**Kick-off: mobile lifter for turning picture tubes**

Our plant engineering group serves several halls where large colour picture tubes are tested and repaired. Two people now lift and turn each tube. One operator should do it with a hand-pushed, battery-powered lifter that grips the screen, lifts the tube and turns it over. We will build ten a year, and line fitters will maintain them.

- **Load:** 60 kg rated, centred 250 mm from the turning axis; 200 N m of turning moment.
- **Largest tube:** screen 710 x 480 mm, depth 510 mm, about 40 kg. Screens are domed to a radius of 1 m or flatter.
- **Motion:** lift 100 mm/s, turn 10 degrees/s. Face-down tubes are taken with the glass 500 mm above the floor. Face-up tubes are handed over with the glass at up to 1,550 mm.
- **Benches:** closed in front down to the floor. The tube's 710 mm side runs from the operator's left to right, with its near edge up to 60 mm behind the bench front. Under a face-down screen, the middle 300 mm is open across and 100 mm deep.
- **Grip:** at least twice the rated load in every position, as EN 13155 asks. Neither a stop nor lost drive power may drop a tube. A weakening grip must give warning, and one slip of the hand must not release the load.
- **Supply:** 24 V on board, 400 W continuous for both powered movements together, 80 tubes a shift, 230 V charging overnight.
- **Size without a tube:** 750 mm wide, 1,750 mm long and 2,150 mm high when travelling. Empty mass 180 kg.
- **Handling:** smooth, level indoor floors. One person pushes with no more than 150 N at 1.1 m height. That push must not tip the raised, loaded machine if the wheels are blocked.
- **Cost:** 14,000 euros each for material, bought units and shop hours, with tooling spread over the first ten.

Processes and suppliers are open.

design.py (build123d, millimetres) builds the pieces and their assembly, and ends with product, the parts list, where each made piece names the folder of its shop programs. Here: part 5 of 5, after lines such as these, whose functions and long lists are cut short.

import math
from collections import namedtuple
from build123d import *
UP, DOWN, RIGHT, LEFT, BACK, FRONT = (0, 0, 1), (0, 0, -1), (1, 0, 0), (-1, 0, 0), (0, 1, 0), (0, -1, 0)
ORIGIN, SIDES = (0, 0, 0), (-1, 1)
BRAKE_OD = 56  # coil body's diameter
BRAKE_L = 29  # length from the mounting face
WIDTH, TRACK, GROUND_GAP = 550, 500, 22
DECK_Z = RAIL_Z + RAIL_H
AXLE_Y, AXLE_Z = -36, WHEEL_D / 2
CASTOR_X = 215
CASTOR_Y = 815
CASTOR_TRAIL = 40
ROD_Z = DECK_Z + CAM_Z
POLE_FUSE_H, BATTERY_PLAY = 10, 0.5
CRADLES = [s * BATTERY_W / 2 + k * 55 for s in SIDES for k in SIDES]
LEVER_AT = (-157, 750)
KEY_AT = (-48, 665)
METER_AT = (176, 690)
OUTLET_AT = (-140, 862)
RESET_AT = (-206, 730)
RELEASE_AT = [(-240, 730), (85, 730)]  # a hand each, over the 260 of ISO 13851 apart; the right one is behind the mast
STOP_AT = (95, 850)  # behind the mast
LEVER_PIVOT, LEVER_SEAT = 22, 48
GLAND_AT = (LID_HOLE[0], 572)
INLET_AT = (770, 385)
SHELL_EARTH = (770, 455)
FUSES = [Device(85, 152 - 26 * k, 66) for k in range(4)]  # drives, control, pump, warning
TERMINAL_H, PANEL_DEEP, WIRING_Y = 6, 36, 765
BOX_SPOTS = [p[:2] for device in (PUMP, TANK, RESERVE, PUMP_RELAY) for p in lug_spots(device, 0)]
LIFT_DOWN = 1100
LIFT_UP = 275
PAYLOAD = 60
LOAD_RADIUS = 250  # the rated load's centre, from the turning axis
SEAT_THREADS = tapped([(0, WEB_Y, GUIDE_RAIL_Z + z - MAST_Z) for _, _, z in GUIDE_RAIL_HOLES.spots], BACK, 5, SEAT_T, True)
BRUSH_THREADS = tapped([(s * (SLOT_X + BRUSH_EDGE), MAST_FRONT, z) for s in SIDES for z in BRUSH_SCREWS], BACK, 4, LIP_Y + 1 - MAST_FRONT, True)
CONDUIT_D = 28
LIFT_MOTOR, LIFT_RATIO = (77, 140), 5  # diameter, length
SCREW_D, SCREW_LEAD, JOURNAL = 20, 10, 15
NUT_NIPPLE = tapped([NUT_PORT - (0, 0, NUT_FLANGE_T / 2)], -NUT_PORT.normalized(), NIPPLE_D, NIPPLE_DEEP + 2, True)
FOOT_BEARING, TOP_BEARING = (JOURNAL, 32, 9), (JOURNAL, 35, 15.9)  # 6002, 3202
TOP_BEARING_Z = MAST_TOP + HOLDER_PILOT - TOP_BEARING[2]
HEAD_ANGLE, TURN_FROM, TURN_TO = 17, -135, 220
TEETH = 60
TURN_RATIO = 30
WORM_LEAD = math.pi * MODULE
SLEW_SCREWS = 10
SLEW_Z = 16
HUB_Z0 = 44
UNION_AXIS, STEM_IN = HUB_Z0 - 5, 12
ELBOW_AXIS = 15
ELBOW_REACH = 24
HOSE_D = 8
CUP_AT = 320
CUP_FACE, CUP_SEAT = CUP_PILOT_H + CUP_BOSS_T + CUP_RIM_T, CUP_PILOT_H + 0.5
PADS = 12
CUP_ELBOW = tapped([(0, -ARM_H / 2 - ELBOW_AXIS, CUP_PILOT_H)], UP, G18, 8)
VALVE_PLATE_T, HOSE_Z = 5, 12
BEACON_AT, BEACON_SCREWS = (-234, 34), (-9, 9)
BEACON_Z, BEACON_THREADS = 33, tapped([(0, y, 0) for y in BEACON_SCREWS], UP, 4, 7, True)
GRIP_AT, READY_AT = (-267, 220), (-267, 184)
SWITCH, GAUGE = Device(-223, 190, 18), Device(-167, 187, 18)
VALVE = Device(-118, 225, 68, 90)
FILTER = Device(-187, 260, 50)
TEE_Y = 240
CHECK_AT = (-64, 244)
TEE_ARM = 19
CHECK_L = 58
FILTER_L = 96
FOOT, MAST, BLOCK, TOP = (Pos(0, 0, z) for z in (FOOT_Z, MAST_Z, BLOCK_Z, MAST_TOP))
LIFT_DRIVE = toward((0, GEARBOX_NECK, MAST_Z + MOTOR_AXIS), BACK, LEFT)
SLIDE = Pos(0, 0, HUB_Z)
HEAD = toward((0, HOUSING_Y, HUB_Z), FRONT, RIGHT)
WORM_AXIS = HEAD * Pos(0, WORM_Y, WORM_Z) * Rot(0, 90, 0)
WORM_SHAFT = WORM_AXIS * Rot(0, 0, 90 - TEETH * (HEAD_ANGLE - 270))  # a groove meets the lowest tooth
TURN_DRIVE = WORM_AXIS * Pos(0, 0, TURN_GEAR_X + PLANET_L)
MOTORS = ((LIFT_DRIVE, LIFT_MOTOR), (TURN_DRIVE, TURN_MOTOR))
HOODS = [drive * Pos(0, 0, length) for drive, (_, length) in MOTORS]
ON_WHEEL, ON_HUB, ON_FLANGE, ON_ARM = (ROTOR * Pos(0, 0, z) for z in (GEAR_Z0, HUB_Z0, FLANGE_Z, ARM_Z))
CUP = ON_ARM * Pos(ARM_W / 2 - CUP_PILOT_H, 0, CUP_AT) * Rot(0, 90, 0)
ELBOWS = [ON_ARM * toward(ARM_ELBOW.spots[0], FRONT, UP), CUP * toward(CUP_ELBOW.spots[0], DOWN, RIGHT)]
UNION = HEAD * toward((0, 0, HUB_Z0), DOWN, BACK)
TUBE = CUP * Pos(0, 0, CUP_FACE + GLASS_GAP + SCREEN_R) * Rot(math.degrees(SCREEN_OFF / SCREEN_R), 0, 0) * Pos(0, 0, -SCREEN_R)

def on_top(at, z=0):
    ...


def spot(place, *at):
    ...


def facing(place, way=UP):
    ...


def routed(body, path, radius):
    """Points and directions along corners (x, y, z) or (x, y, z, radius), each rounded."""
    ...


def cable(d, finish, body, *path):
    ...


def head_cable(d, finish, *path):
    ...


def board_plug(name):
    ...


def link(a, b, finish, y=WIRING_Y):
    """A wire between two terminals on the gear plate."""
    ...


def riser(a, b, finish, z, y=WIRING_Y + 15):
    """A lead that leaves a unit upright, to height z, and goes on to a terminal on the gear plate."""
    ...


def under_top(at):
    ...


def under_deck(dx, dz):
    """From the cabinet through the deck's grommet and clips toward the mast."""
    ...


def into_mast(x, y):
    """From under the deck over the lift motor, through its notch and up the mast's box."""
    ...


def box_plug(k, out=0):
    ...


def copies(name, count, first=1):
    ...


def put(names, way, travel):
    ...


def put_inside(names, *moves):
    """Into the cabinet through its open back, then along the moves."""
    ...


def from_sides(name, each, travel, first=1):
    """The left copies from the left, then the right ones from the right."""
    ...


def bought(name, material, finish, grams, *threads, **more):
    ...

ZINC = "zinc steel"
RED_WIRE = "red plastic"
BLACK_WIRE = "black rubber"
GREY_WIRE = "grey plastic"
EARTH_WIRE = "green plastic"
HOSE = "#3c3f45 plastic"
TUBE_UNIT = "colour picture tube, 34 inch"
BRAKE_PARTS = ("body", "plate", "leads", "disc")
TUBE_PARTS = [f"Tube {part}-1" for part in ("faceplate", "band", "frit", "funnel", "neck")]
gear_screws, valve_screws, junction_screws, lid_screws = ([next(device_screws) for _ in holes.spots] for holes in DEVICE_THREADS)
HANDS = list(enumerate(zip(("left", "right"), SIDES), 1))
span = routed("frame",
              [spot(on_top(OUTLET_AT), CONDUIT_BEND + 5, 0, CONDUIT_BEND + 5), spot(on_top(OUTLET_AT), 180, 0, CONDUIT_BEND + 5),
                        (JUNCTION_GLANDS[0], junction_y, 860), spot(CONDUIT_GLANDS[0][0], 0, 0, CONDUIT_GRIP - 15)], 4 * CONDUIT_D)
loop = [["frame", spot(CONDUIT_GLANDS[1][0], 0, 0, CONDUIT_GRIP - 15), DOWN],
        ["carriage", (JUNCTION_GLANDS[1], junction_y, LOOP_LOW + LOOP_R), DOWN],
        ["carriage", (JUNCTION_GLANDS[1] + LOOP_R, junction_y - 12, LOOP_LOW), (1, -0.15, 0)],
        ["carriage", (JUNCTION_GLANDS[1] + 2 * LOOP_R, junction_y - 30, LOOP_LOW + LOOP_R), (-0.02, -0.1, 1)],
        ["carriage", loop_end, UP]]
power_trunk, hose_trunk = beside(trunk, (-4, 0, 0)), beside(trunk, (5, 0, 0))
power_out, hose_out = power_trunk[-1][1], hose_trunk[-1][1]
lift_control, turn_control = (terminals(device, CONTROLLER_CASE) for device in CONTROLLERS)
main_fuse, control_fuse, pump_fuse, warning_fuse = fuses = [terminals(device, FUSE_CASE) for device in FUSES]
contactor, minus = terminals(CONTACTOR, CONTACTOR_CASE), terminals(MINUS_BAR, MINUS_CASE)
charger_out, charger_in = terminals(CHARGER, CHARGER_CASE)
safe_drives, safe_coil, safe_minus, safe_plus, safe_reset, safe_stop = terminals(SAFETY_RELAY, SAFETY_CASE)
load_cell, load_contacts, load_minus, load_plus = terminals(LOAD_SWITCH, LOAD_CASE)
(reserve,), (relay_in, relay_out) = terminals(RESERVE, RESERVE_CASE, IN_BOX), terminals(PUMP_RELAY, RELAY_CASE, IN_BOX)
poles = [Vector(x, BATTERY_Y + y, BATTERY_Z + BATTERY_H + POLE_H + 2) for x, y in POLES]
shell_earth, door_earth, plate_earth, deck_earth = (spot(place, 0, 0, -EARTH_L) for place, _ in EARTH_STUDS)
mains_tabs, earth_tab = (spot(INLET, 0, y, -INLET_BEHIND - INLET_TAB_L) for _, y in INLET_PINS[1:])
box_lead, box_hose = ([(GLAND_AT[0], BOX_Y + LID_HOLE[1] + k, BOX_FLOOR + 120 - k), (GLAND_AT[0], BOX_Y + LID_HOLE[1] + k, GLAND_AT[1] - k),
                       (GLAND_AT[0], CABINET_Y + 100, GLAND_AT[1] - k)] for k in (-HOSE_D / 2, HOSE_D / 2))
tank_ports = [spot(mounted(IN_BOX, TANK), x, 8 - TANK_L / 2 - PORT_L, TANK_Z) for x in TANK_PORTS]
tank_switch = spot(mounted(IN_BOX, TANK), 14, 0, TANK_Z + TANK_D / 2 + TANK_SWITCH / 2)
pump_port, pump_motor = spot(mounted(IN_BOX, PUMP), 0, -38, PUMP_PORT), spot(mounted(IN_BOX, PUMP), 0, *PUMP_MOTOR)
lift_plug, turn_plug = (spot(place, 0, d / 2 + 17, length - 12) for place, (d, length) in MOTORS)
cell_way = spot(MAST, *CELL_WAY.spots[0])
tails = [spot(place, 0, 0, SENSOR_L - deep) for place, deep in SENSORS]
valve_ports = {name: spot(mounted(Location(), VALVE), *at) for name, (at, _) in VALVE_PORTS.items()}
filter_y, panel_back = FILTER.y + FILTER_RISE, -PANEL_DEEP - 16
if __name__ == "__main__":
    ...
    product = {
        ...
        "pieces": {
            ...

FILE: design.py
            "Device screw": {"bought": "ISO7380 M4x8"}, "Lug screw": {"bought": "ISO7380 M4x10"}, "Back screw": {"bought": "ISO7380 M4x10"},
            "Cheek screw": {"bought": "ISO7380 M8x20"}, "Valve plate screw": {"bought": "ISO7380 M6x16"},
            "Block screw": {"bought": "ISO7380 M6x16"}, "Strip screw": {"bought": "ISO7380 M5x12", "finish": ZINC},
            "Box screw": {"bought": "ISO7380 M4x16"}, "Hood screw": {"bought": "ISO7380 M4x10"},
            "Brush screw": {"bought": "ISO7380 M4x8", "finish": "blackened steel"},
            "Mast screw": {"bought": "ISO10642 M8x20", "finish": ZINC}, "Gearbox screw": {"bought": "ISO10642 M6x25"},
            "Flange screw": {"bought": "ISO10642 M8x30", "finish": ZINC},

            "Tube faceplate": bought(TUBE_UNIT, "glass", "#16181a polished plastic", 26000, prop=True),
            "Tube band": bought(TUBE_UNIT, "steel", "#3b4044 paint", 2200, prop=True),
            "Tube frit": bought(TUBE_UNIT, "glass", "#cdbfa2 paint", 40, prop=True),
            "Tube funnel": bought(TUBE_UNIT, "glass", "#54392c paint", 11400, prop=True),
            "Tube neck": bought(TUBE_UNIT, "glass", "#c9cdc4 plastic", 200, prop=True),
        },
        "bodies": {
            "frame": ["Deck-1"],
            **{f"{hand} wheel": [f"Front wheel-{k}", f"Front tyre-{k}"] for k, (hand, _) in HANDS},
            **{f"{hand} fork": [f"Castor fork-{k}"] for k, (hand, _) in HANDS},
            **{f"{hand} castor": [f"Castor wheel-{k}"] for k, (hand, _) in HANDS},
            "pedal": ["Brake rod-1", "Pedal hub-1", "Pedal plate-1", "Pedal set screw-1", *copies("Rod pin", 2), *copies("Castor cam", 2)],
            "lever": ["Joystick stem-1", "Lever rod-1", "Ball knob-1"],
            "lift rotor": ["Lift rotor-1", "Brake disc-1"],
            "lift screw": ["Ball screw-1", "Lift gear output-1", *copies("Coupling hub", 2), "Coupling sleeve-1", *copies("Drive key", 2),
                           *copies("Hub set screw", 2),
                           "Lower bearing inner ring-1", "Top bearing inner ring-1", "Screw spacer-1", "Screw lock nut-1"],
            "carriage": ["Slide-1", "Ball nut-1", *copies("Ball nut screw", 6), *copies("Guide carriage", 2), *copies("Guide screw", 8),
                         *copies("Grease nipple", 4), *copies("Cheek shim", 2),
                         *copies("Carriage cheek", 2), *copies("Cheek screw", 8), "Adapter plate-1", "Conduit bracket-1",
                         *copies("Bracket screw", 2), "Conduit gland-3", "Conduit nut-3",
                         "Gear housing-1", *copies("Adapter screw", 4), *copies("Worm bearing outer ring", 2), "Worm shim-1", "Worm cap-1",
                         *copies("Worm cap screw", 4), "Motor flange-1",
                         "Turn gearbox-1", "Turn motor-1", *copies("Motor screw", 4), "Brake body-2", "Brake plate-2", "Brake leads-2",
                         *copies("Brake screw", 3, 4), "Turn brake hood-1", *copies("Hood screw", 2, 3),
                         "Slewing bearing outer ring-1", *copies("Bearing screw", SLEW_SCREWS),
                         *copies("Limit switch", 2, 3), *copies("Switch nut", 2, 3), *copies("Plate pin", 2), "Head plate-1",
                         *copies("Head plate screw", 6), "Union body-1", "Union elbow-1",
                         "Valve plate-1", *copies("Valve plate screw", 2), *valve_screws, *copies("Back screw", 8),
                         "Terminal box-1", "Beacon base-1", "Beacon lens-1", "Buzzer-1",
                         "Grip button-1", "Ready lamp-1", *copies("Panel ring", 2, 6), "Vacuum switch-1", "Switch display-1", "Gauge-1",
                         "Gauge dial-1", *copies("Hose tee", 2), "Silencer-1",
                         "Vacuum valve-1", "Valve coils-1", "Filter-1", "Check valve-1", "P clip-3"],
            "turn rotor": ["Turn rotor-1", "Brake disc-2"],
            "worm": ["Worm-1", *copies("Worm bearing inner ring", 2), "Worm sleeve-1", *copies("Drive key", 2, 3), "Hub set screw-3",
                     "Turn gear output-1"],
            "head": ["Hub-1", "Slewing bearing inner ring-1", "Worm wheel-1", *copies("Hub screw", SLEW_SCREWS), *copies("Dowel", 6),
                     *copies("Switch dog", 2), "Hub seal-1", "Union spindle-1",
                     "Hub flange-1", *copies("Passage seal", 2), *copies("Flange screw", 10), "Arm-1", "Suction plate-1",
                     *copies("Suction plate screw", 4), *copies("Hose elbow", 2),
                     "Suction seal-1", *copies("Face pad", PADS)],
            "tube": TUBE_PARTS,
        },
        "joins": [
            # Axles, set screws, the lever rod and all screws of mast, carriage and head are set with medium threadlocker.
            # MIG fillets on chassis, pedal, foot and adapter; TIG on the cabinet
            *[[f"{a}-{k}", f"{b}-{k}", "weld"] for k in (1, 2)
              for a, b in (("Side rail", "Leg"), ("Leg cap", "Leg"), ("Fork packer", "Leg"), ("Outer fork cheek", "Fork packer"),
                           ("Inner fork cheek", "Leg"), ("Foot rib", "Foot cheek"))],
            *[[f"{a}-{k}", b, "weld"] for k in (1, 2)
              for a, b in (("Inner fork cheek", "Cross member-1"), ("Side rail", "Deck-1"), ("Castor socket", "Deck-1"),
                           ("Foot cheek", "Foot plate-1"),
                                                                  ("Foot rib", "Foot plate-1"), ("Carriage cheek", "Adapter plate-1"))],
            *[[cap, rail, "weld"] for cap, rail in zip(copies("Rail cap", 4), 2 * copies("Side rail", 2))],
            *[[bush, "Cross member-1", "weld"] for bush in copies("Foot bush", 4)],
            *[[cradle, "Deck-1", "weld"] for cradle in copies("Battery cradle", len(CRADLES))],
            ["Pedal plate-1", "Pedal hub-1", "weld"], ["Cabinet top-1", "Cabinet shell-1", "weld"],
            *[[nut, "Cabinet shell-1", "press"] for nut in copies("Clinch nut", 6)],
            *[[f"{a}-{k}", b, "press"] for k in (1, 2)
              for a, b in (("Rod pin", "Brake rod-1"), ("Worm bearing inner ring", "Worm-1"), ("Dowel", "Worm wheel-1"),
                           ("Plate pin", "Gear housing-1"), ("Foot dowel", "Foot plate-1"))],
            *[[f"Bar plug-{k}", f"Push bar-{k}", "press"] for k in (1, 2)],
            *[[plug, "Mast-1", "snap"] for plug in copies("Hole plug", 5)],
            *[[dowel, "Arm-1", "press"] for dowel in copies("Dowel", 3, 3)],
            ["Dowel-6", "Hub-1", "press"], ["Switch dog-1", "Worm wheel-1", "press"], ["Switch dog-2", "Hub-1", "press"],
            ["Lower bearing inner ring-1", "Ball screw-1", "press"], ["Suction seal-1", "Suction plate-1", "glue"],
            ["Foam pad-1", "Battery strap-1", "glue"],
            ["Union elbow-1", "Union body-1", "press"], ["Silencer-1", "Vacuum valve-1", "press"],  # stems pushed into the ports' collets
            ["Circlip-1", "Lower block-1", "snap"], ["Charging inlet-1", "Cabinet shell-1", "snap"], ["Check valve-1", "P clip-3", "clamp"],
            ["Battery lid-1", "Battery box-1", "rests"],
        ],
        "joints": [
            {"name": "lift", "type": "slide", "on": "frame", "moves": "carriage", "at": SLIDE.position, "axis": UP,
             "range": [-LIFT_DOWN, LIFT_UP]},
            {"name": "turn", "type": "hinge", "on": "carriage", "moves": "head", "at": spot(HEAD, 0, 0, SLEW_Z), "axis": FRONT,
             "range": [TURN_FROM - HEAD_ANGLE, TURN_TO - HEAD_ANGLE]},
            {"name": "lift screw", "type": "hinge", "on": "frame", "moves": "lift screw", "at": TOP.position, "axis": UP},
            {"name": "lift rotor", "type": "hinge", "on": "frame", "moves": "lift rotor", "at": LIFT_DRIVE.position, "axis": BACK},
            {"name": "worm", "type": "hinge", "on": "carriage", "moves": "worm", "at": WORM_AXIS.position, "axis": RIGHT},
            {"name": "turn rotor", "type": "hinge", "on": "carriage", "moves": "turn rotor", "at": TURN_DRIVE.position, "axis": RIGHT},
            *[{"name": f"{hand} wheel", "type": "hinge", "on": "frame", "moves": f"{hand} wheel", "at": [s * TRACK / 2, AXLE_Y, AXLE_Z],
               "axis": RIGHT} for _, (hand, s) in HANDS],
            *[{"name": f"{hand} swivel", "type": "hinge", "on": "frame", "moves": f"{hand} fork", "at": [s * CASTOR_X, CASTOR_Y, DECK_Z],
               "axis": UP} for _, (hand, s) in HANDS],
            *[{"name": f"{hand} castor", "type": "hinge", "on": f"{hand} fork", "moves": f"{hand} castor",
               "at": [s * CASTOR_X, CASTOR_Y + CASTOR_TRAIL, AXLE_Z], "axis": RIGHT} for _, (hand, s) in HANDS],
            # Only vacuum holds the tube, and it leaves in any direction once the plate is vented
            {"name": "release", "type": "slide", "on": "head", "moves": "tube", "at": TUBE.position, "axis": facing(CUP), "range": [0, 100],
             "comes_out": True,
             "holds_by": ["Suction seal-1", "Tube faceplate-1"]},
            {"name": "pedal", "type": "hinge", "on": "frame", "moves": "pedal", "at": [CASTOR_X, CASTOR_Y, ROD_Z], "axis": LEFT,
             "range": [0, 90], "holds_by": ["Castor cam-2", "Castor stem-2"]},
            {"name": "lever", "type": "ball", "on": "frame", "moves": "lever", "at": on_top(LEVER_AT, LEVER_PIVOT).position, "axis": UP,
             "range": [-20, 20], "holds_by": ["Joystick stem-1", "Joystick base-1"]},
        ],
        "stops": [{"joint": "lift", "at": -LIFT_DOWN, "between": ["Slide-1", "Buffer-1"]},
                  {"joint": "lift", "at": LIFT_UP, "between": ["Slide-1", "Buffer-3"]}],
        "bends": [["Left brush strip-1", "Carriage cheek-1"], ["Right brush strip-1", "Carriage cheek-2"]],
        "couples": [
            {"follows": "lift screw", "drive": "lift", "ratio": -360 / SCREW_LEAD, "between": ["Ball screw-1", "Ball nut-1"], "unit": True},
            {"follows": "lift rotor", "drive": "lift screw", "ratio": LIFT_RATIO, "between": ["Lift rotor-1", "Lift gear output-1"],
             "unit": True},
            {"follows": "worm", "drive": "turn", "ratio": -TEETH, "between": ["Worm-1", "Worm wheel-1"]},
            {"follows": "turn rotor", "drive": "worm", "ratio": TURN_RATIO, "between": ["Turn rotor-1", "Turn gear output-1"],
             "unit": True},
        ],
        # Lift: 0.64 N m x 5 x 0.95 on a lead of 10 at 0.9 would give 1700 N; its controller is limited to 8.5 A, which is 1300 N.
        # Less the carriage, that leaves 950 N at the suction plate, too little to tip the machine even if the load switch fails.
        # Turn: 0.38 N m x 30 x 0.78 x 60 x 0.42, with the current limited to twice the rated.
        "drives": [{"joint": "lift", "by": ["Lift motor-1", "Lift rotor-1"], "rated": 1300, "peak": 1300, "speed": 100, "brake": True},
                   {"joint": "turn", "by": ["Turn motor-1", "Turn rotor-1"], "rated": 220, "peak": 400, "speed": 10, "brake": True}],
        # About the front axle the machine restores 545 N m against the rated load's 280. It tips at 1150 N on the plate, or with that load
        # and blocked wheels at a push of 240 N (it is pushed with 150), or at 6.5 degrees raised and 15 lowered; loads travel lowered.
        "tools": [{"on": "Suction plate-1", "at": spot(ON_ARM, LOAD_RADIUS, 0, CUP_AT), "payload_kg": PAYLOAD}],
        "carries": [{"on": ["Suction plate-1"], "newtons": 10 * PAYLOAD}],
        "rolls": {"along": FRONT,
                  "wheels": [*[[f"{hand} wheel", f"Front tyre-{k}"] for k, (hand, _) in HANDS],
                             *[[f"{hand} castor", f"Castor wheel-{k}"] for k, (hand, _) in HANDS]]},

        # A lead with several cores is one cable, and the lugs and plugs on its ends are left off
        # Rails: two batteries give 24 V through a 40 A fuse on the plus pole, in 4 mm2 wire, to four fuses side by side.
        #   Drive rail, 30 A, behind the contactor: both motor controllers, and through them both brakes.
        #   Control rail, 10 A, behind the key switch: safety relay, load switch and charge meter.
        #   Pump rail, 7.5 A slow, ahead of the key: pump relay and pump (2 A, 10 A at the start), by the box's lead (7 x 1 mm2).
        #   Warning rail, 3 A, ahead of the key and backed by the reserve battery for three hours: the interface board.
        #   Charger, 230 V class II from the inlet: 24 V 4 A to the batteries, through the key switch's third position.
        # Lift motor, 8.5 A up and 2 A down, and its brake, 0.4 A: controller 1, by 2 x 2.5 + 2 x 0.5 mm2 under the deck.
        # Turn motor, 7 A rated, 14 A peak, and its brake, 0.4 A: controller 2, by the head cable (2 x 1.5 + 14 x 0.34 mm2) and the terminal box.
        # Stop button: a contact in each channel of the safety relay, whose four contacts lie in the contactor's coil, each brake's lead and
        #   the controllers' enable. Only the reset button closes them again, through the contactor's mirror contact. The vacuum stays on.
        # Limit switches: the mast's two down its box and under the deck to controller 1; the head's two through the terminal box to controller 2.
        # Height switch, closed while the slide stands before it: by the same way, and from controller 1's terminals on to the board. "Held"
        #   without it takes the board's permit for turning from controller 2.
        # Joystick: fore and aft to controller 1, sideways to controller 2.
        # Load cell: by the same way as the mast's switches to the load switch, tared with the empty head. Over 70 kg it stops raising,
        #   under -10 kg (the head presses on something) it stops lowering, and only under 8 kg (set down) does it close the release circuit.
        # Valve: the grip button works one coil and latches "held" on the board. The other coil is fed through both release buttons and
        #   the set-down contact in series, after a second's delay on the board.
        # Vacuum switch, closed from 65 kPa: to the board and the ready lamp. "Held" without it sounds beacon and buzzer, and takes the board's
        #   permit for raising and turning from the controllers; lowering stays free.
        # Pump relay: the board, through the tank's switch (on at 80, off at 85 kPa). While "held", pump and warning work with the key off.
        "cables": [
            {"d": CONDUIT_D, "finish": BLACK_WIRE, "through": span},
            {"d": CONDUIT_D, "finish": BLACK_WIRE, "through": loop},
            {"d": 10, "finish": GREY_WIRE,
             "through": [*routed("frame",
                                 [turn_control[3], (turn_control[3].X, 790, turn_control[3].Z), power_trunk[0][1] - (0, 0, 100),
                                  power_trunk[0][1]], 32)[:-1], *power_trunk,
                                                      *routed("carriage",
                                                              [power_out, power_out + (0, 0, 140), spot(HEAD, *box_plug(7, 220)),
                                                               spot(HEAD, *box_plug(7))], 32)[1:]]},
            # Vacuum: pump, tank, check valve, filter, valve; from its outlet past the tees of gauge and switch, and through the hub to the
            # suction plate. The valve's third port lets air in through the silencer.
            cable(HOSE_D, HOSE, "frame", pump_port, (-135, pump_port.Y, pump_port.Z), (-135, tank_ports[1].Y, tank_ports[1].Z), tank_ports[1]),
            {"d": HOSE_D, "finish": HOSE,
             "through": [*routed("frame", [tank_ports[0], (GLAND_AT[0], tank_ports[0].Y, tank_ports[0].Z), *box_hose,
                                           (hose_trunk[0][1].X, OUTLET_AT[1], box_hose[-1][2]), hose_trunk[0][1]], 28)[:-1], *hose_trunk,
                                                      *routed("carriage",
                                                              [hose_out, hose_out + (0, 0, 170), spot(HEAD, 100, 165, HOSE_Z + 8),
                                                               spot(HEAD, CHECK_AT[0], 165, HOSE_Z),
                                                                           spot(HEAD, CHECK_AT[0], CHECK_AT[1] - CHECK_L / 2 + 8, HOSE_Z)],
                                                              28)[1:]]},
            head_cable(HOSE_D, HOSE, (CHECK_AT[0], CHECK_AT[1] + CHECK_L / 2 - 8, HOSE_Z), (CHECK_AT[0], 290, HOSE_Z), (-110, 322, HOSE_Z),
                       (-180, 340, HOSE_Z), (-262, 340, HOSE_Z),
                       (-262, filter_y, HOSE_Z), (FILTER.x - FILTER_L / 2 + 8, filter_y, HOSE_Z)),
            head_cable(HOSE_D, "#c4c9cc plastic", (FILTER.x + FILTER_L / 2 - 8, filter_y, HOSE_Z),
                       (valve_ports["tank"].X, filter_y, HOSE_Z), valve_ports["tank"]),
            head_cable(HOSE_D, HOSE, valve_ports["cup"] + (8, 0, 0), (GAUGE.x + TEE_ARM - 8, TEE_Y, HOSE_Z)),
            head_cable(HOSE_D, "#c4c9cc plastic", (GAUGE.x - TEE_ARM + 8, TEE_Y, HOSE_Z), (SWITCH.x + TEE_ARM - 8, TEE_Y, HOSE_Z)),
            *[head_cable(HOSE_D, HOSE, (device.x, TEE_Y - TEE_ARM + 8, HOSE_Z), (device.x, device.y + port, HOSE_Z))
              for device, port in ((GAUGE, 17), (SWITCH, 12))],
            head_cable(HOSE_D, HOSE, (SWITCH.x - TEE_ARM + 8, TEE_Y, HOSE_Z), (-270, TEE_Y, HOSE_Z), (-270, 258, 62), (-75, 258, 62),
                       (0, 205, HUB_Z0 - UNION_AXIS), (0, ELBOW_REACH - 4, HUB_Z0 - UNION_AXIS)),
            {"d": HOSE_D, "finish": "#c4c9cc plastic",
             "through": [["head", spot(place, ELBOW_REACH - 8, 0, ELBOW_AXIS), FRONT] for place in ELBOWS]},
            # Batteries
            cable(4, RED_WIRE, "frame", poles[1], poles[2]),
            riser(poles[0] + (0, 0, POLE_FUSE_H), main_fuse[1], RED_WIRE, 420), riser(poles[3], minus[4], BLACK_WIRE, 420),
            # The box's lead, whose cores fan out at each end
            cable(8, "#e3b9a4 plastic", "frame", relay_in, (relay_in.X, relay_in.Y, box_lead[0][2]), (GLAND_AT[0], relay_in.Y, box_lead[0][2]),
                  *box_lead, (pump_fuse[0].X, box_lead[-1][1], pump_fuse[0].Z), pump_fuse[0]),
            *[link(Vector(box_lead[-1]) - (0, 40, 0), end, GREY_WIRE, WIRING_Y + 20) for end in (warning_fuse[0], minus[4], board_plug("supply"))],
            cable(4, GREY_WIRE, "frame", relay_in, relay_in + (0, 0, 55), reserve + (0, 0, 25), reserve),
            cable(4, GREY_WIRE, "frame", relay_out, relay_out + (0, 0, 30), pump_motor + (25, 0, 40), pump_motor + (25, 0, 0), pump_motor),
            cable(4, GREY_WIRE, "frame", relay_out, relay_out + (0, 0, 85), tank_switch - (0, 60, 0), tank_switch),
            # Gear plate
            *[link(a[1], b[1], RED_WIRE, a[1].Y + 15) for a, b in zip(fuses, fuses[1:])], link(main_fuse[0], contactor[0], RED_WIRE),
            link(contactor[1], lift_control[0], RED_WIRE), link(contactor[1], turn_control[2], RED_WIRE), link(safe_plus, load_plus, RED_WIRE),
            link(minus[3], lift_control[1], BLACK_WIRE, WIRING_Y + 6), link(minus[2], turn_control[1], BLACK_WIRE),
            *[link(minus[0], end, BLACK_WIRE, WIRING_Y + 6) for end in (board_plug("supply"), safe_minus, load_minus)],
            link(minus[1], charger_out, BLACK_WIRE, WIRING_Y + 12), link(safe_coil, contactor[2], GREY_WIRE, WIRING_Y + 18),
            link(safe_drives, lift_control[3], GREY_WIRE), link(safe_drives, turn_control[5], GREY_WIRE, WIRING_Y - 5),
            link(load_contacts, lift_control[5], GREY_WIRE, WIRING_Y + 10),
            *[link(board_plug("drives"), end, GREY_WIRE, WIRING_Y - 10) for end in (load_contacts, lift_control[5], turn_control[4])],
            # The head cable's signal cores fan out from its end at controller 2
            link(board_plug("head"), turn_control[3], GREY_WIRE, WIRING_Y - 40),
            # Mains: live and neutral in one sheath, behind the inlet's 2 A fuse; earth to the shell, and on to door, gear plate and deck
            cable(6, BLACK_WIRE, "frame", mains_tabs, (charger_in.X, INLET_AT[0], charger_in.Z), charger_in),
            cable(3, EARTH_WIRE, "frame", earth_tab, earth_tab + (30, 0, 0), (earth_tab.X + 30, *SHELL_EARTH), shell_earth),
            cable(3, EARTH_WIRE, "frame", shell_earth, shell_earth + (25, 20, 0), shell_earth + (25, 50, -130), door_earth + (0, -30, -180),
                  door_earth + (0, -30, 0), door_earth),
            cable(3, EARTH_WIRE, "frame", shell_earth, (plate_earth.X, SHELL_EARTH[0] - 30, plate_earth.Z), plate_earth),
            cable(3, EARTH_WIRE, "frame", shell_earth, shell_earth + (25, -30, 0), deck_earth + (0, 0, 90), deck_earth),
            # Controls on the cabinet top
            *[cable(4, RED_WIRE, "frame", under_top(KEY_AT), (*KEY_AT, 598), (KEY_AT[0], WIRING_Y + 25, 598), (end.X, WIRING_Y + 25, end.Z),
                    end) for end in (control_fuse[0], safe_plus, board_plug("panel"), charger_out)],
            cable(4, GREY_WIRE, "frame", under_top(METER_AT), (*METER_AT, 570), (load_plus.X, WIRING_Y, 570),
                  (load_plus.X, WIRING_Y, load_plus.Z), load_plus),
            riser(under_top(STOP_AT), safe_stop, GREY_WIRE, 560), riser(under_top(RESET_AT), safe_reset, GREY_WIRE, 520),
            riser(under_top(LEVER_AT), lift_control[2], GREY_WIRE, 560), riser(under_top(LEVER_AT), turn_control[0], GREY_WIRE, 540),
            cable(4, GREY_WIRE, "frame", under_top(RELEASE_AT[0]), (*RELEASE_AT[0], 590), (*RELEASE_AT[1], 590), under_top(RELEASE_AT[1])),
            riser(under_top(RELEASE_AT[0]), board_plug("panel"), GREY_WIRE, 420),
            # Lift drive, limit switches and load cell
            cable(8, BLACK_WIRE, "frame", lift_control[4], lift_control[4] + (0, 45, 0), (0, 715, 390), *under_deck(0, 4),
                  lift_plug + (12, 62, 30), lift_plug + (0, 0, 30), lift_plug),
            *[cable(3, GREY_WIRE, "frame", lift_control[5], lift_control[5] + (0, 30, 0), (0, 700, 400), *under_deck(*at),
                    *into_mast(x, tail.Y + 10), (x, tail.Y + 10, tail.Z - 80), tail + (0, 10, 0), tail)
              for tail, at, x in zip((*tails[:2], tails[4]), ((-7, -1), (0, -4), (-4, -2)), (-30, -10, -20))],
            cable(3, GREY_WIRE, "frame", load_cell, load_cell + (0, 45, 0), (10, WIRING_Y, 400), (10, 700, 380), *under_deck(4, -2),
                  *into_mast(20, 80), (0, 80, cell_way.Z), cell_way - (0, 22, 0), (0, TOP_BEARING[1] / 2, TOP_BEARING_Z - 3)),
            # Each brake's leads run under its hood into the motor's plug
            *[cable(2.6, RED_WIRE, body, spot(hood, 0, BRAKE_OD / 2 + 14, BRAKE_L / 2), spot(hood, 0, d / 2 + 9, -2))
              for body, hood, (_, (d, _)) in zip(("frame", "carriage"), HOODS, MOTORS)],
            # Head
            cable(7, BLACK_WIRE, "carriage", spot(HEAD, *box_plug(6)), spot(HEAD, *box_plug(6, 200)), turn_plug + (0, 0, 60), turn_plug),
            cable(4, GREY_WIRE, "carriage", spot(HEAD, *box_plug(5)), spot(HEAD, *box_plug(5, 60)), tails[2] + (0, 0, 20), tails[2]),
            cable(4, GREY_WIRE, "carriage", spot(HEAD, *box_plug(4)), spot(HEAD, *box_plug(4, 190)), tails[3] + (20, 0, 50),
                  tails[3] + (20, 0, 0), tails[3]),
            head_cable(4, GREY_WIRE, box_plug(2), box_plug(2, 18), (VALVE.x + 10, 175, 55), (VALVE.x, VALVE.y - 10, 55),
                       (VALVE.x, VALVE.y - 10, 35)),
            head_cable(4, GREY_WIRE, box_plug(1), box_plug(1, 22), (-101, 170, 36), (SWITCH.x + 30, 170, 36), (SWITCH.x + 15.5, 178, 24)),
            head_cable(4, GREY_WIRE, box_plug(0), box_plug(0, 16), (-107, 75, 20), (-150, BEACON_AT[1], BEACON_Z),
                       (BEACON_AT[0] + 23, BEACON_AT[1], BEACON_Z)),
            *[head_cable(4, GREY_WIRE, box_plug(0), box_plug(0, 16), (-112, 76, 9), (-125, 76, panel_back), (*at, panel_back),
                         (*at, -PANEL_DEEP)) for at in (GRIP_AT, READY_AT)],
        ],
        "order": [
            # Chassis, welded and coated
            put("Cross member-1", UP, 60), put(copies("Foot bush", 4), UP, 60), *from_sides("Inner fork cheek", 1, 30),
            *from_sides("Leg", 1, 60), *from_sides("Fork packer", 1, 30), *from_sides("Outer fork cheek", 1, 30),
            put(copies("Leg cap", 2), BACK, 20), put(copies("Side rail", 2), UP, 60), put(copies("Rail cap", 4), UP, 60),
            put("Deck-1", UP, 40), put(copies("Castor socket", 2), UP, 30), put(copies("Battery cradle", len(CRADLES)), UP, 30),
            *[put([f"Front wheel-{k}", f"Front tyre-{k}", f"Wheel bearings-{k}"], FRONT, 120) for k in (1, 2)],
            *from_sides("Wheel axle", 1, 80),
            *[put([f"Castor {part}-{k}" for part in ("stem", "cam", "fork", "wheel")], DOWN, 70) for k in (1, 2)],
            put(copies("Castor set screw", 2), BACK, 20),
            put("Deck grommet-1", UP, 20), put("Earth stud-4", DOWN, 25), put("Earth nut-7", UP, 20), put(copies("P clip", 2), DOWN, 30),
            put(copies("Lug screw", 2), DOWN, 20),
            # Cabinet
            {"group": "gear plate", "steps": [
                put("Gear plate-1", BACK, 10), put("Plate grommet-1", BACK, 20), put("Earth stud-3", FRONT, 25),
                put("Earth nut-5", BACK, 20), put("Earth nut-6", BACK, 20),
                put([*copies("Fuse holder", len(FUSES)), "Contactor-1", "Minus terminal block-1", *copies("Motor controller", 2), "Charger-1",
                     "Safety relay-1", "Load switch-1"], BACK, 30), put(gear_screws, BACK, 110),
                put(copies("Board post", 6), BACK, 110), put("Interface board-1", BACK, 110), put(copies("Board screw", 6), BACK, 110)]},
            {"group": "cabinet", "steps": [
                put("Cabinet shell-1", UP, 10), put("Cabinet top-1", UP, 20), put(copies("Clinch nut", 6), FRONT, 10),
                put("Battery gland-1", FRONT, 20), put("Gland nut-1", BACK, 20), put(["Charging inlet-1", "Earth stud-1"], LEFT, 40),
                put("Earth nut-1", RIGHT, 20), put("Earth nut-2", RIGHT, 20), put(copies("Plate post", 4), BACK, 30),
                put(copies("Post screw", 4), FRONT, 20),
                put(["Joystick base-1", "Joystick stem-1"], UP, 50), put_inside(["Joystick nut-1"], (0, 0, -70)),
                put(["Key switch-1", "Switch key-1"], UP, 50),
                put([*copies("Release button", 2), "Reset button-1", "Stop button-1", "Charge meter-1", "Conduit elbow-1"], UP, 50),
                put_inside([*copies("Panel ring", 5), "Meter ring-1", "Conduit nut-4"], (0, 0, -70), (20, 0, 0)),
                put("Lever rod-1", UP, 30), put("Ball knob-1", UP, 30)]},
            put("@cabinet", UP, 200), *[put_inside(copies("Deck bolt", 2, 4 + s), (0, 0, 70), (-40 * s, 0, 0)) for s in SIDES],
            put(copies("Push bar", 2), UP, 520), *from_sides("Bar screw", 2, 45), put(copies("Bar nut", 2), RIGHT, 15),
            put(copies("Bar nut", 2, 3), LEFT, 15), put(copies("Bar plug", 2), UP, 20),
            put("@gear plate", BACK, 300), put(copies("Post screw", 4, 5), BACK, 20),
            put("Brake rod-1", RIGHT, 560), put_inside(copies("Rod pin", 2), (0, 0, 40)),
            {"group": "pedal", "steps": [put("Pedal hub-1", UP, 10), put("Pedal plate-1", UP, 20)]}, put("@pedal", RIGHT, 40),
            put("Pedal set screw-1", DOWN, 15),
            # Mast foot with the lift drive
            {"group": "foot", "steps": [
                put("Foot plate-1", UP, 10), put(copies("Foot cheek", 2), UP, 20), put(copies("Foot rib", 2), UP, 170),
                put(copies("Foot dowel", 2), DOWN, 45),
                put(["Lift gearbox-1", "Lift gear output-1", "Lift motor-1", "Lift rotor-1"], UP, 180),
                put(copies("Gearbox screw", 4), DOWN, 30),
                put([f"Brake {part}-1" for part in BRAKE_PARTS], BACK, 30), put(copies("Brake screw", 3), BACK, 40),
                put("Lift brake hood-1", BACK, 60), put("Hood screw-1", RIGHT, 15), put("Hood screw-2", LEFT, 15),
                put("Drive key-1", RIGHT, 10), put("Coupling hub-1", UP, 70), put("Hub set screw-1", LEFT, 12),
                put("Coupling sleeve-1", UP, 60)]},
            put("@foot", UP, 200), put(copies("Foot washer", 4), UP, 20), put(copies("Foot bolt", 4), UP, 45),
            # Slide, screw and mast
            {"group": "adapter", "steps": [put("Adapter plate-1", BACK, 10), put(copies("Carriage cheek", 2), BACK, 20)]},
            {"group": "spindle", "steps": [
                put("Slide-1", UP, 10),
                put(copies("Guide carriage", 2), BACK, 30), put(copies("Guide screw", 8), BACK, 40), put(copies("Grease nipple", 2), RIGHT, 40),
                put("@adapter", FRONT, 40), put(copies("Cheek shim", 2), UP, 160), *from_sides("Cheek screw", 4, 30),
                put(["Ball screw-1", "Ball nut-1"], DOWN, 560), put(copies("Ball nut screw", 6), DOWN, 30),
                put("Grease nipple-3", -NUT_NIPPLE.way, 40), put("Bearing holder-1", UP, 60), put("Load cell-1", UP, 60),
                put(["Top bearing outer ring-1", "Top bearing inner ring-1"], UP, 50),
                put("Top plate-1", UP, 40), put(copies("Holder screw", 3), UP, 35),
                put("Screw spacer-1", UP, 30), put("Screw lock nut-1", UP, 20), put(copies("Buffer", 2, 3), DOWN, 30)]},
            {"group": "mast", "steps": [
                put("Mast-1", UP, 10), put("Mast grommet-1", FRONT, 120), put("Guide rail-1", FRONT, 120),
                put(copies("Rail screw", len(SEAT_THREADS.spots)), FRONT, 130),
                put("@spindle", UP, 1720), put(copies("Top screw", 4), UP, 35),
                {"group": "lower block", "steps": [put("Lower block-1", UP, 10), put(copies("Buffer", 2), UP, 20)]},
                put("@lower block", DOWN, 220), *from_sides("Block screw", 2, 30),
                put(["Lower bearing outer ring-1", "Lower bearing inner ring-1"], DOWN, 180), put("Circlip-1", DOWN, 180),
                put("Drive key-2", RIGHT, 10), put("Coupling hub-2", DOWN, 170), put("Hub set screw-2", LEFT, 12),
                put("Cover strip-1", UP, 1850), put(copies("Strip screw", 4), FRONT, 25),
                put(["Left brush strip-1", "Right brush strip-1"], UP, 1850), put(copies("Brush screw", len(BRUSH_THREADS.spots)), FRONT, 25),
                put([*copies("Limit switch", 2), "Height switch-1"], BACK, 80), put([*copies("Switch nut", 2), "Switch nut-5"], BACK, 50),
                put("Junction box-1", BACK, 20), put(junction_screws, BACK, 70), put(copies("Conduit gland", 2), DOWN, 20),
                put(copies("Conduit nut", 2), UP, 15),
                put("Junction lid-1", BACK, 20), put(lid_screws, BACK, 20)]},
            # On its dowels the mast comes down in line; the screw is turned by its key until the teeth, seen through the hole, drop in.
            put("@mast", UP, 200), put(copies("Foot shim", 2), FRONT, 160), *from_sides("Mast screw", 6, 30),
            put(copies("Hole plug", 2), RIGHT, 20), put(copies("Hole plug", 3, 3), BACK, 20),
            put("Mast cap-1", UP, 80), *from_sides("Lug screw", 1, 20, 3),
            # Turning unit, built on the bench
            {"group": "worm", "steps": [
                put("Worm-1", UP, 10), put(["Worm bearing inner ring-2", "Worm bearing outer ring-2"], RIGHT, 45),
                put("Drive key-3", facing(WORM_SHAFT, RIGHT), 25), put("Worm sleeve-1", RIGHT, 30),
                put("Hub set screw-3", facing(WORM_SHAFT, LEFT), 20)]},
            {"group": "turn motor", "steps": [
                put(["Turn gearbox-1", "Turn gear output-1", "Turn motor-1", "Turn rotor-1"], UP, 10),
                put("Drive key-4", facing(WORM_SHAFT, RIGHT), 50),
                put([f"Brake {part}-2" for part in BRAKE_PARTS], RIGHT, 30), put(copies("Brake screw", 3, 4), RIGHT, 40),
                put("Turn brake hood-1", RIGHT, 60), put("Hood screw-3", FRONT, 15), put("Hood screw-4", BACK, 15)]},
            # The wheel's pins are pressed in while it lies on the press's table, so that no force passes through the slewing bearing.
            {"group": "worm wheel", "steps": [put("Worm wheel-1", FRONT, 10), put([*copies("Dowel", 2), "Switch dog-1"], FRONT, 30)]},
            {"group": "hub", "steps": [put("Hub-1", FRONT, 10), put("Switch dog-2", BACK, 20), put(["Hub seal-1", "Dowel-6"], FRONT, 20)]},
            {"group": "valve plate", "steps": [
                put("Valve plate-1", FRONT, 10), put("Terminal box-1", FRONT, 20),
                put(["Beacon base-1", "Beacon lens-1", "Buzzer-1"], FRONT, 70),
                put(["Vacuum switch-1", "Switch display-1"], FRONT, 70), put(["Gauge-1", "Gauge dial-1"], FRONT, 70),
                put(copies("Back screw", 8), BACK, 20),
                put(["Vacuum valve-1", "Valve coils-1"], FRONT, 70), put(["Filter-1", *copies("Hose tee", 2), "P clip-3"], FRONT, 70),
                put("Silencer-1", DOWN, 20), put("Check valve-1", UP, 70), put(valve_screws, FRONT, 70),
                put(["Grip button-1", "Ready lamp-1"], FRONT, 70), put(copies("Panel ring", 2, 6), BACK, 50)]},
            {"group": "turning unit", "steps": [
                put("Gear housing-1", FRONT, 10), put(copies("Plate pin", 2), FRONT, 20),
                put(["Slewing bearing outer ring-1", "Slewing bearing inner ring-1"], FRONT, 90),
                put(copies("Bearing screw", SLEW_SCREWS), FRONT, 100),
                put("@worm wheel", FRONT, 80),
                {**put("@worm", RIGHT, 160), "lead": WORM_LEAD, "at": WORM_AXIS.position},
                put(["Worm bearing inner ring-1", "Worm bearing outer ring-1"], LEFT, 45),
                put("Worm shim-1", LEFT, 30), put("Worm cap-1", LEFT, 30), put(copies("Worm cap screw", 4), LEFT, 30),
                put("Motor flange-1", RIGHT, 50), put("@turn motor", RIGHT, 40), put(copies("Motor screw", 4), RIGHT, 60),
                put("@hub", FRONT, 80), put(copies("Hub screw", SLEW_SCREWS), FRONT, 90),
                put(["Union spindle-1", "Union body-1"], BACK, 60), put("Union elbow-1", BACK, 40), put("Grease nipple-4", DOWN, 20),
                put("Limit switch-3", UP, 40), put("Switch nut-3", UP, 30), put("Limit switch-4", RIGHT, 40),
                put("Switch nut-4", RIGHT, 30),
                put("Head plate-1", FRONT, 30), put(copies("Head plate screw", 6), BACK, 110), put("@valve plate", BACK, 80),
                put(copies("Valve plate screw", 2), BACK, 25)]},
            put("@turning unit", FRONT, 80), put(copies("Adapter screw", 4), BACK, 35),
            put("Conduit bracket-1", RIGHT, 50), put(copies("Bracket screw", 2), BACK, 20), put("Conduit gland-3", DOWN, 20),
            put("Conduit nut-3", UP, 20),
            # Arm and suction plate
            {"group": "arm", "steps": [
                put("Arm-1", FRONT, 10), put(copies("Dowel", 2, 3), BACK, 20), put("Passage seal-2", BACK, 20),
                put("Hub flange-1", BACK, 20), put(copies("Flange screw", 4, 7), BACK, 40),
                put("Hose elbow-1", facing(ELBOWS[0]), 20), put("Dowel-5", facing(CUP), 20), put("Suction plate-1", facing(CUP), 20),
                put(copies("Suction plate screw", 4), -facing(CUP), 60),
                put("Hose elbow-2", -facing(CUP), 50), put([*copies("Face pad", PADS), "Suction seal-1"], facing(CUP), 20)]},
            put("Passage seal-1", FRONT, 10), put("@arm", FRONT, 30), put(copies("Flange screw", 6), FRONT, 40),
            # Box, batteries, door and load
            put("Battery tray-1", UP, 100), put(copies("Tray clamp", 2), UP, 20),
            put([*copies("Clamp bolt", 4), *copies("Deck bolt", 2)], UP, 30),
            put("Battery box-1", UP, 100), put(["Vacuum pump-1", "Vacuum tank-1", "Reserve battery-1", "Pump relay-1"], UP, 170),
            put(copies("Box screw", len(BOX_SPOTS)), UP, 180), put("Battery lid-1", UP, 30), put("Lid grommet-1", UP, 20),
            *[put_inside([battery], (0, 0, 20)) for battery in copies("Battery", 2)],
            {"group": "strap", "steps": [put("Battery strap-1", UP, 10), put("Foam pad-1", DOWN, 180)]}, put_inside(["@strap"], (0, 0, 60)),
            put_inside(copies("Strap screw", 2), (0, 0, 70)), put_inside(["Pole fuse-1"], (0, 0, 20)),
            {"group": "door",
             "steps": [put("Cabinet door-1", BACK, 10), put("Earth stud-2", BACK, 25), put("Earth nut-3", FRONT, 20),
                       put("Earth nut-4", FRONT, 20)]},
            put("@door", BACK, 30), put(copies("Door screw", 6), BACK, 20),
            put(TUBE_PARTS, facing(CUP), 60),
        ],
        # The tube turns only where the height switch frees it
        "show": [{"move": {"lift": -240}, "seconds": 0.6}, {"move": {"turn": -90 - HEAD_ANGLE}, "seconds": 1.2},
                 {"move": {"lift": -560}, "seconds": 0.8}, {"move": {"roll": 400}, "seconds": 1},
                 {"move": {"lift": -240, "roll": 0}, "seconds": 1}, {"move": {"turn": 90 - HEAD_ANGLE}, "seconds": 1.4},
                 {"move": {"turn": 0}, "seconds": 0.8}, {"move": {"lift": 0}, "seconds": 0.6}],
        "spec": {"grams": 140000, "volts": 24, "watts": 400,
                 "loads": [{"joint": "turn", "newton_metres": 200}],
                 "flows": [{"of": "air", "bar": 0.8, "in": spot(CUP, *CUP_ELBOW.spots[0][:2], CUP_FACE - 2),
                            "out": spot(UNION, ELBOW_REACH, 0, UNION_AXIS), "bore": 4}]},
    }
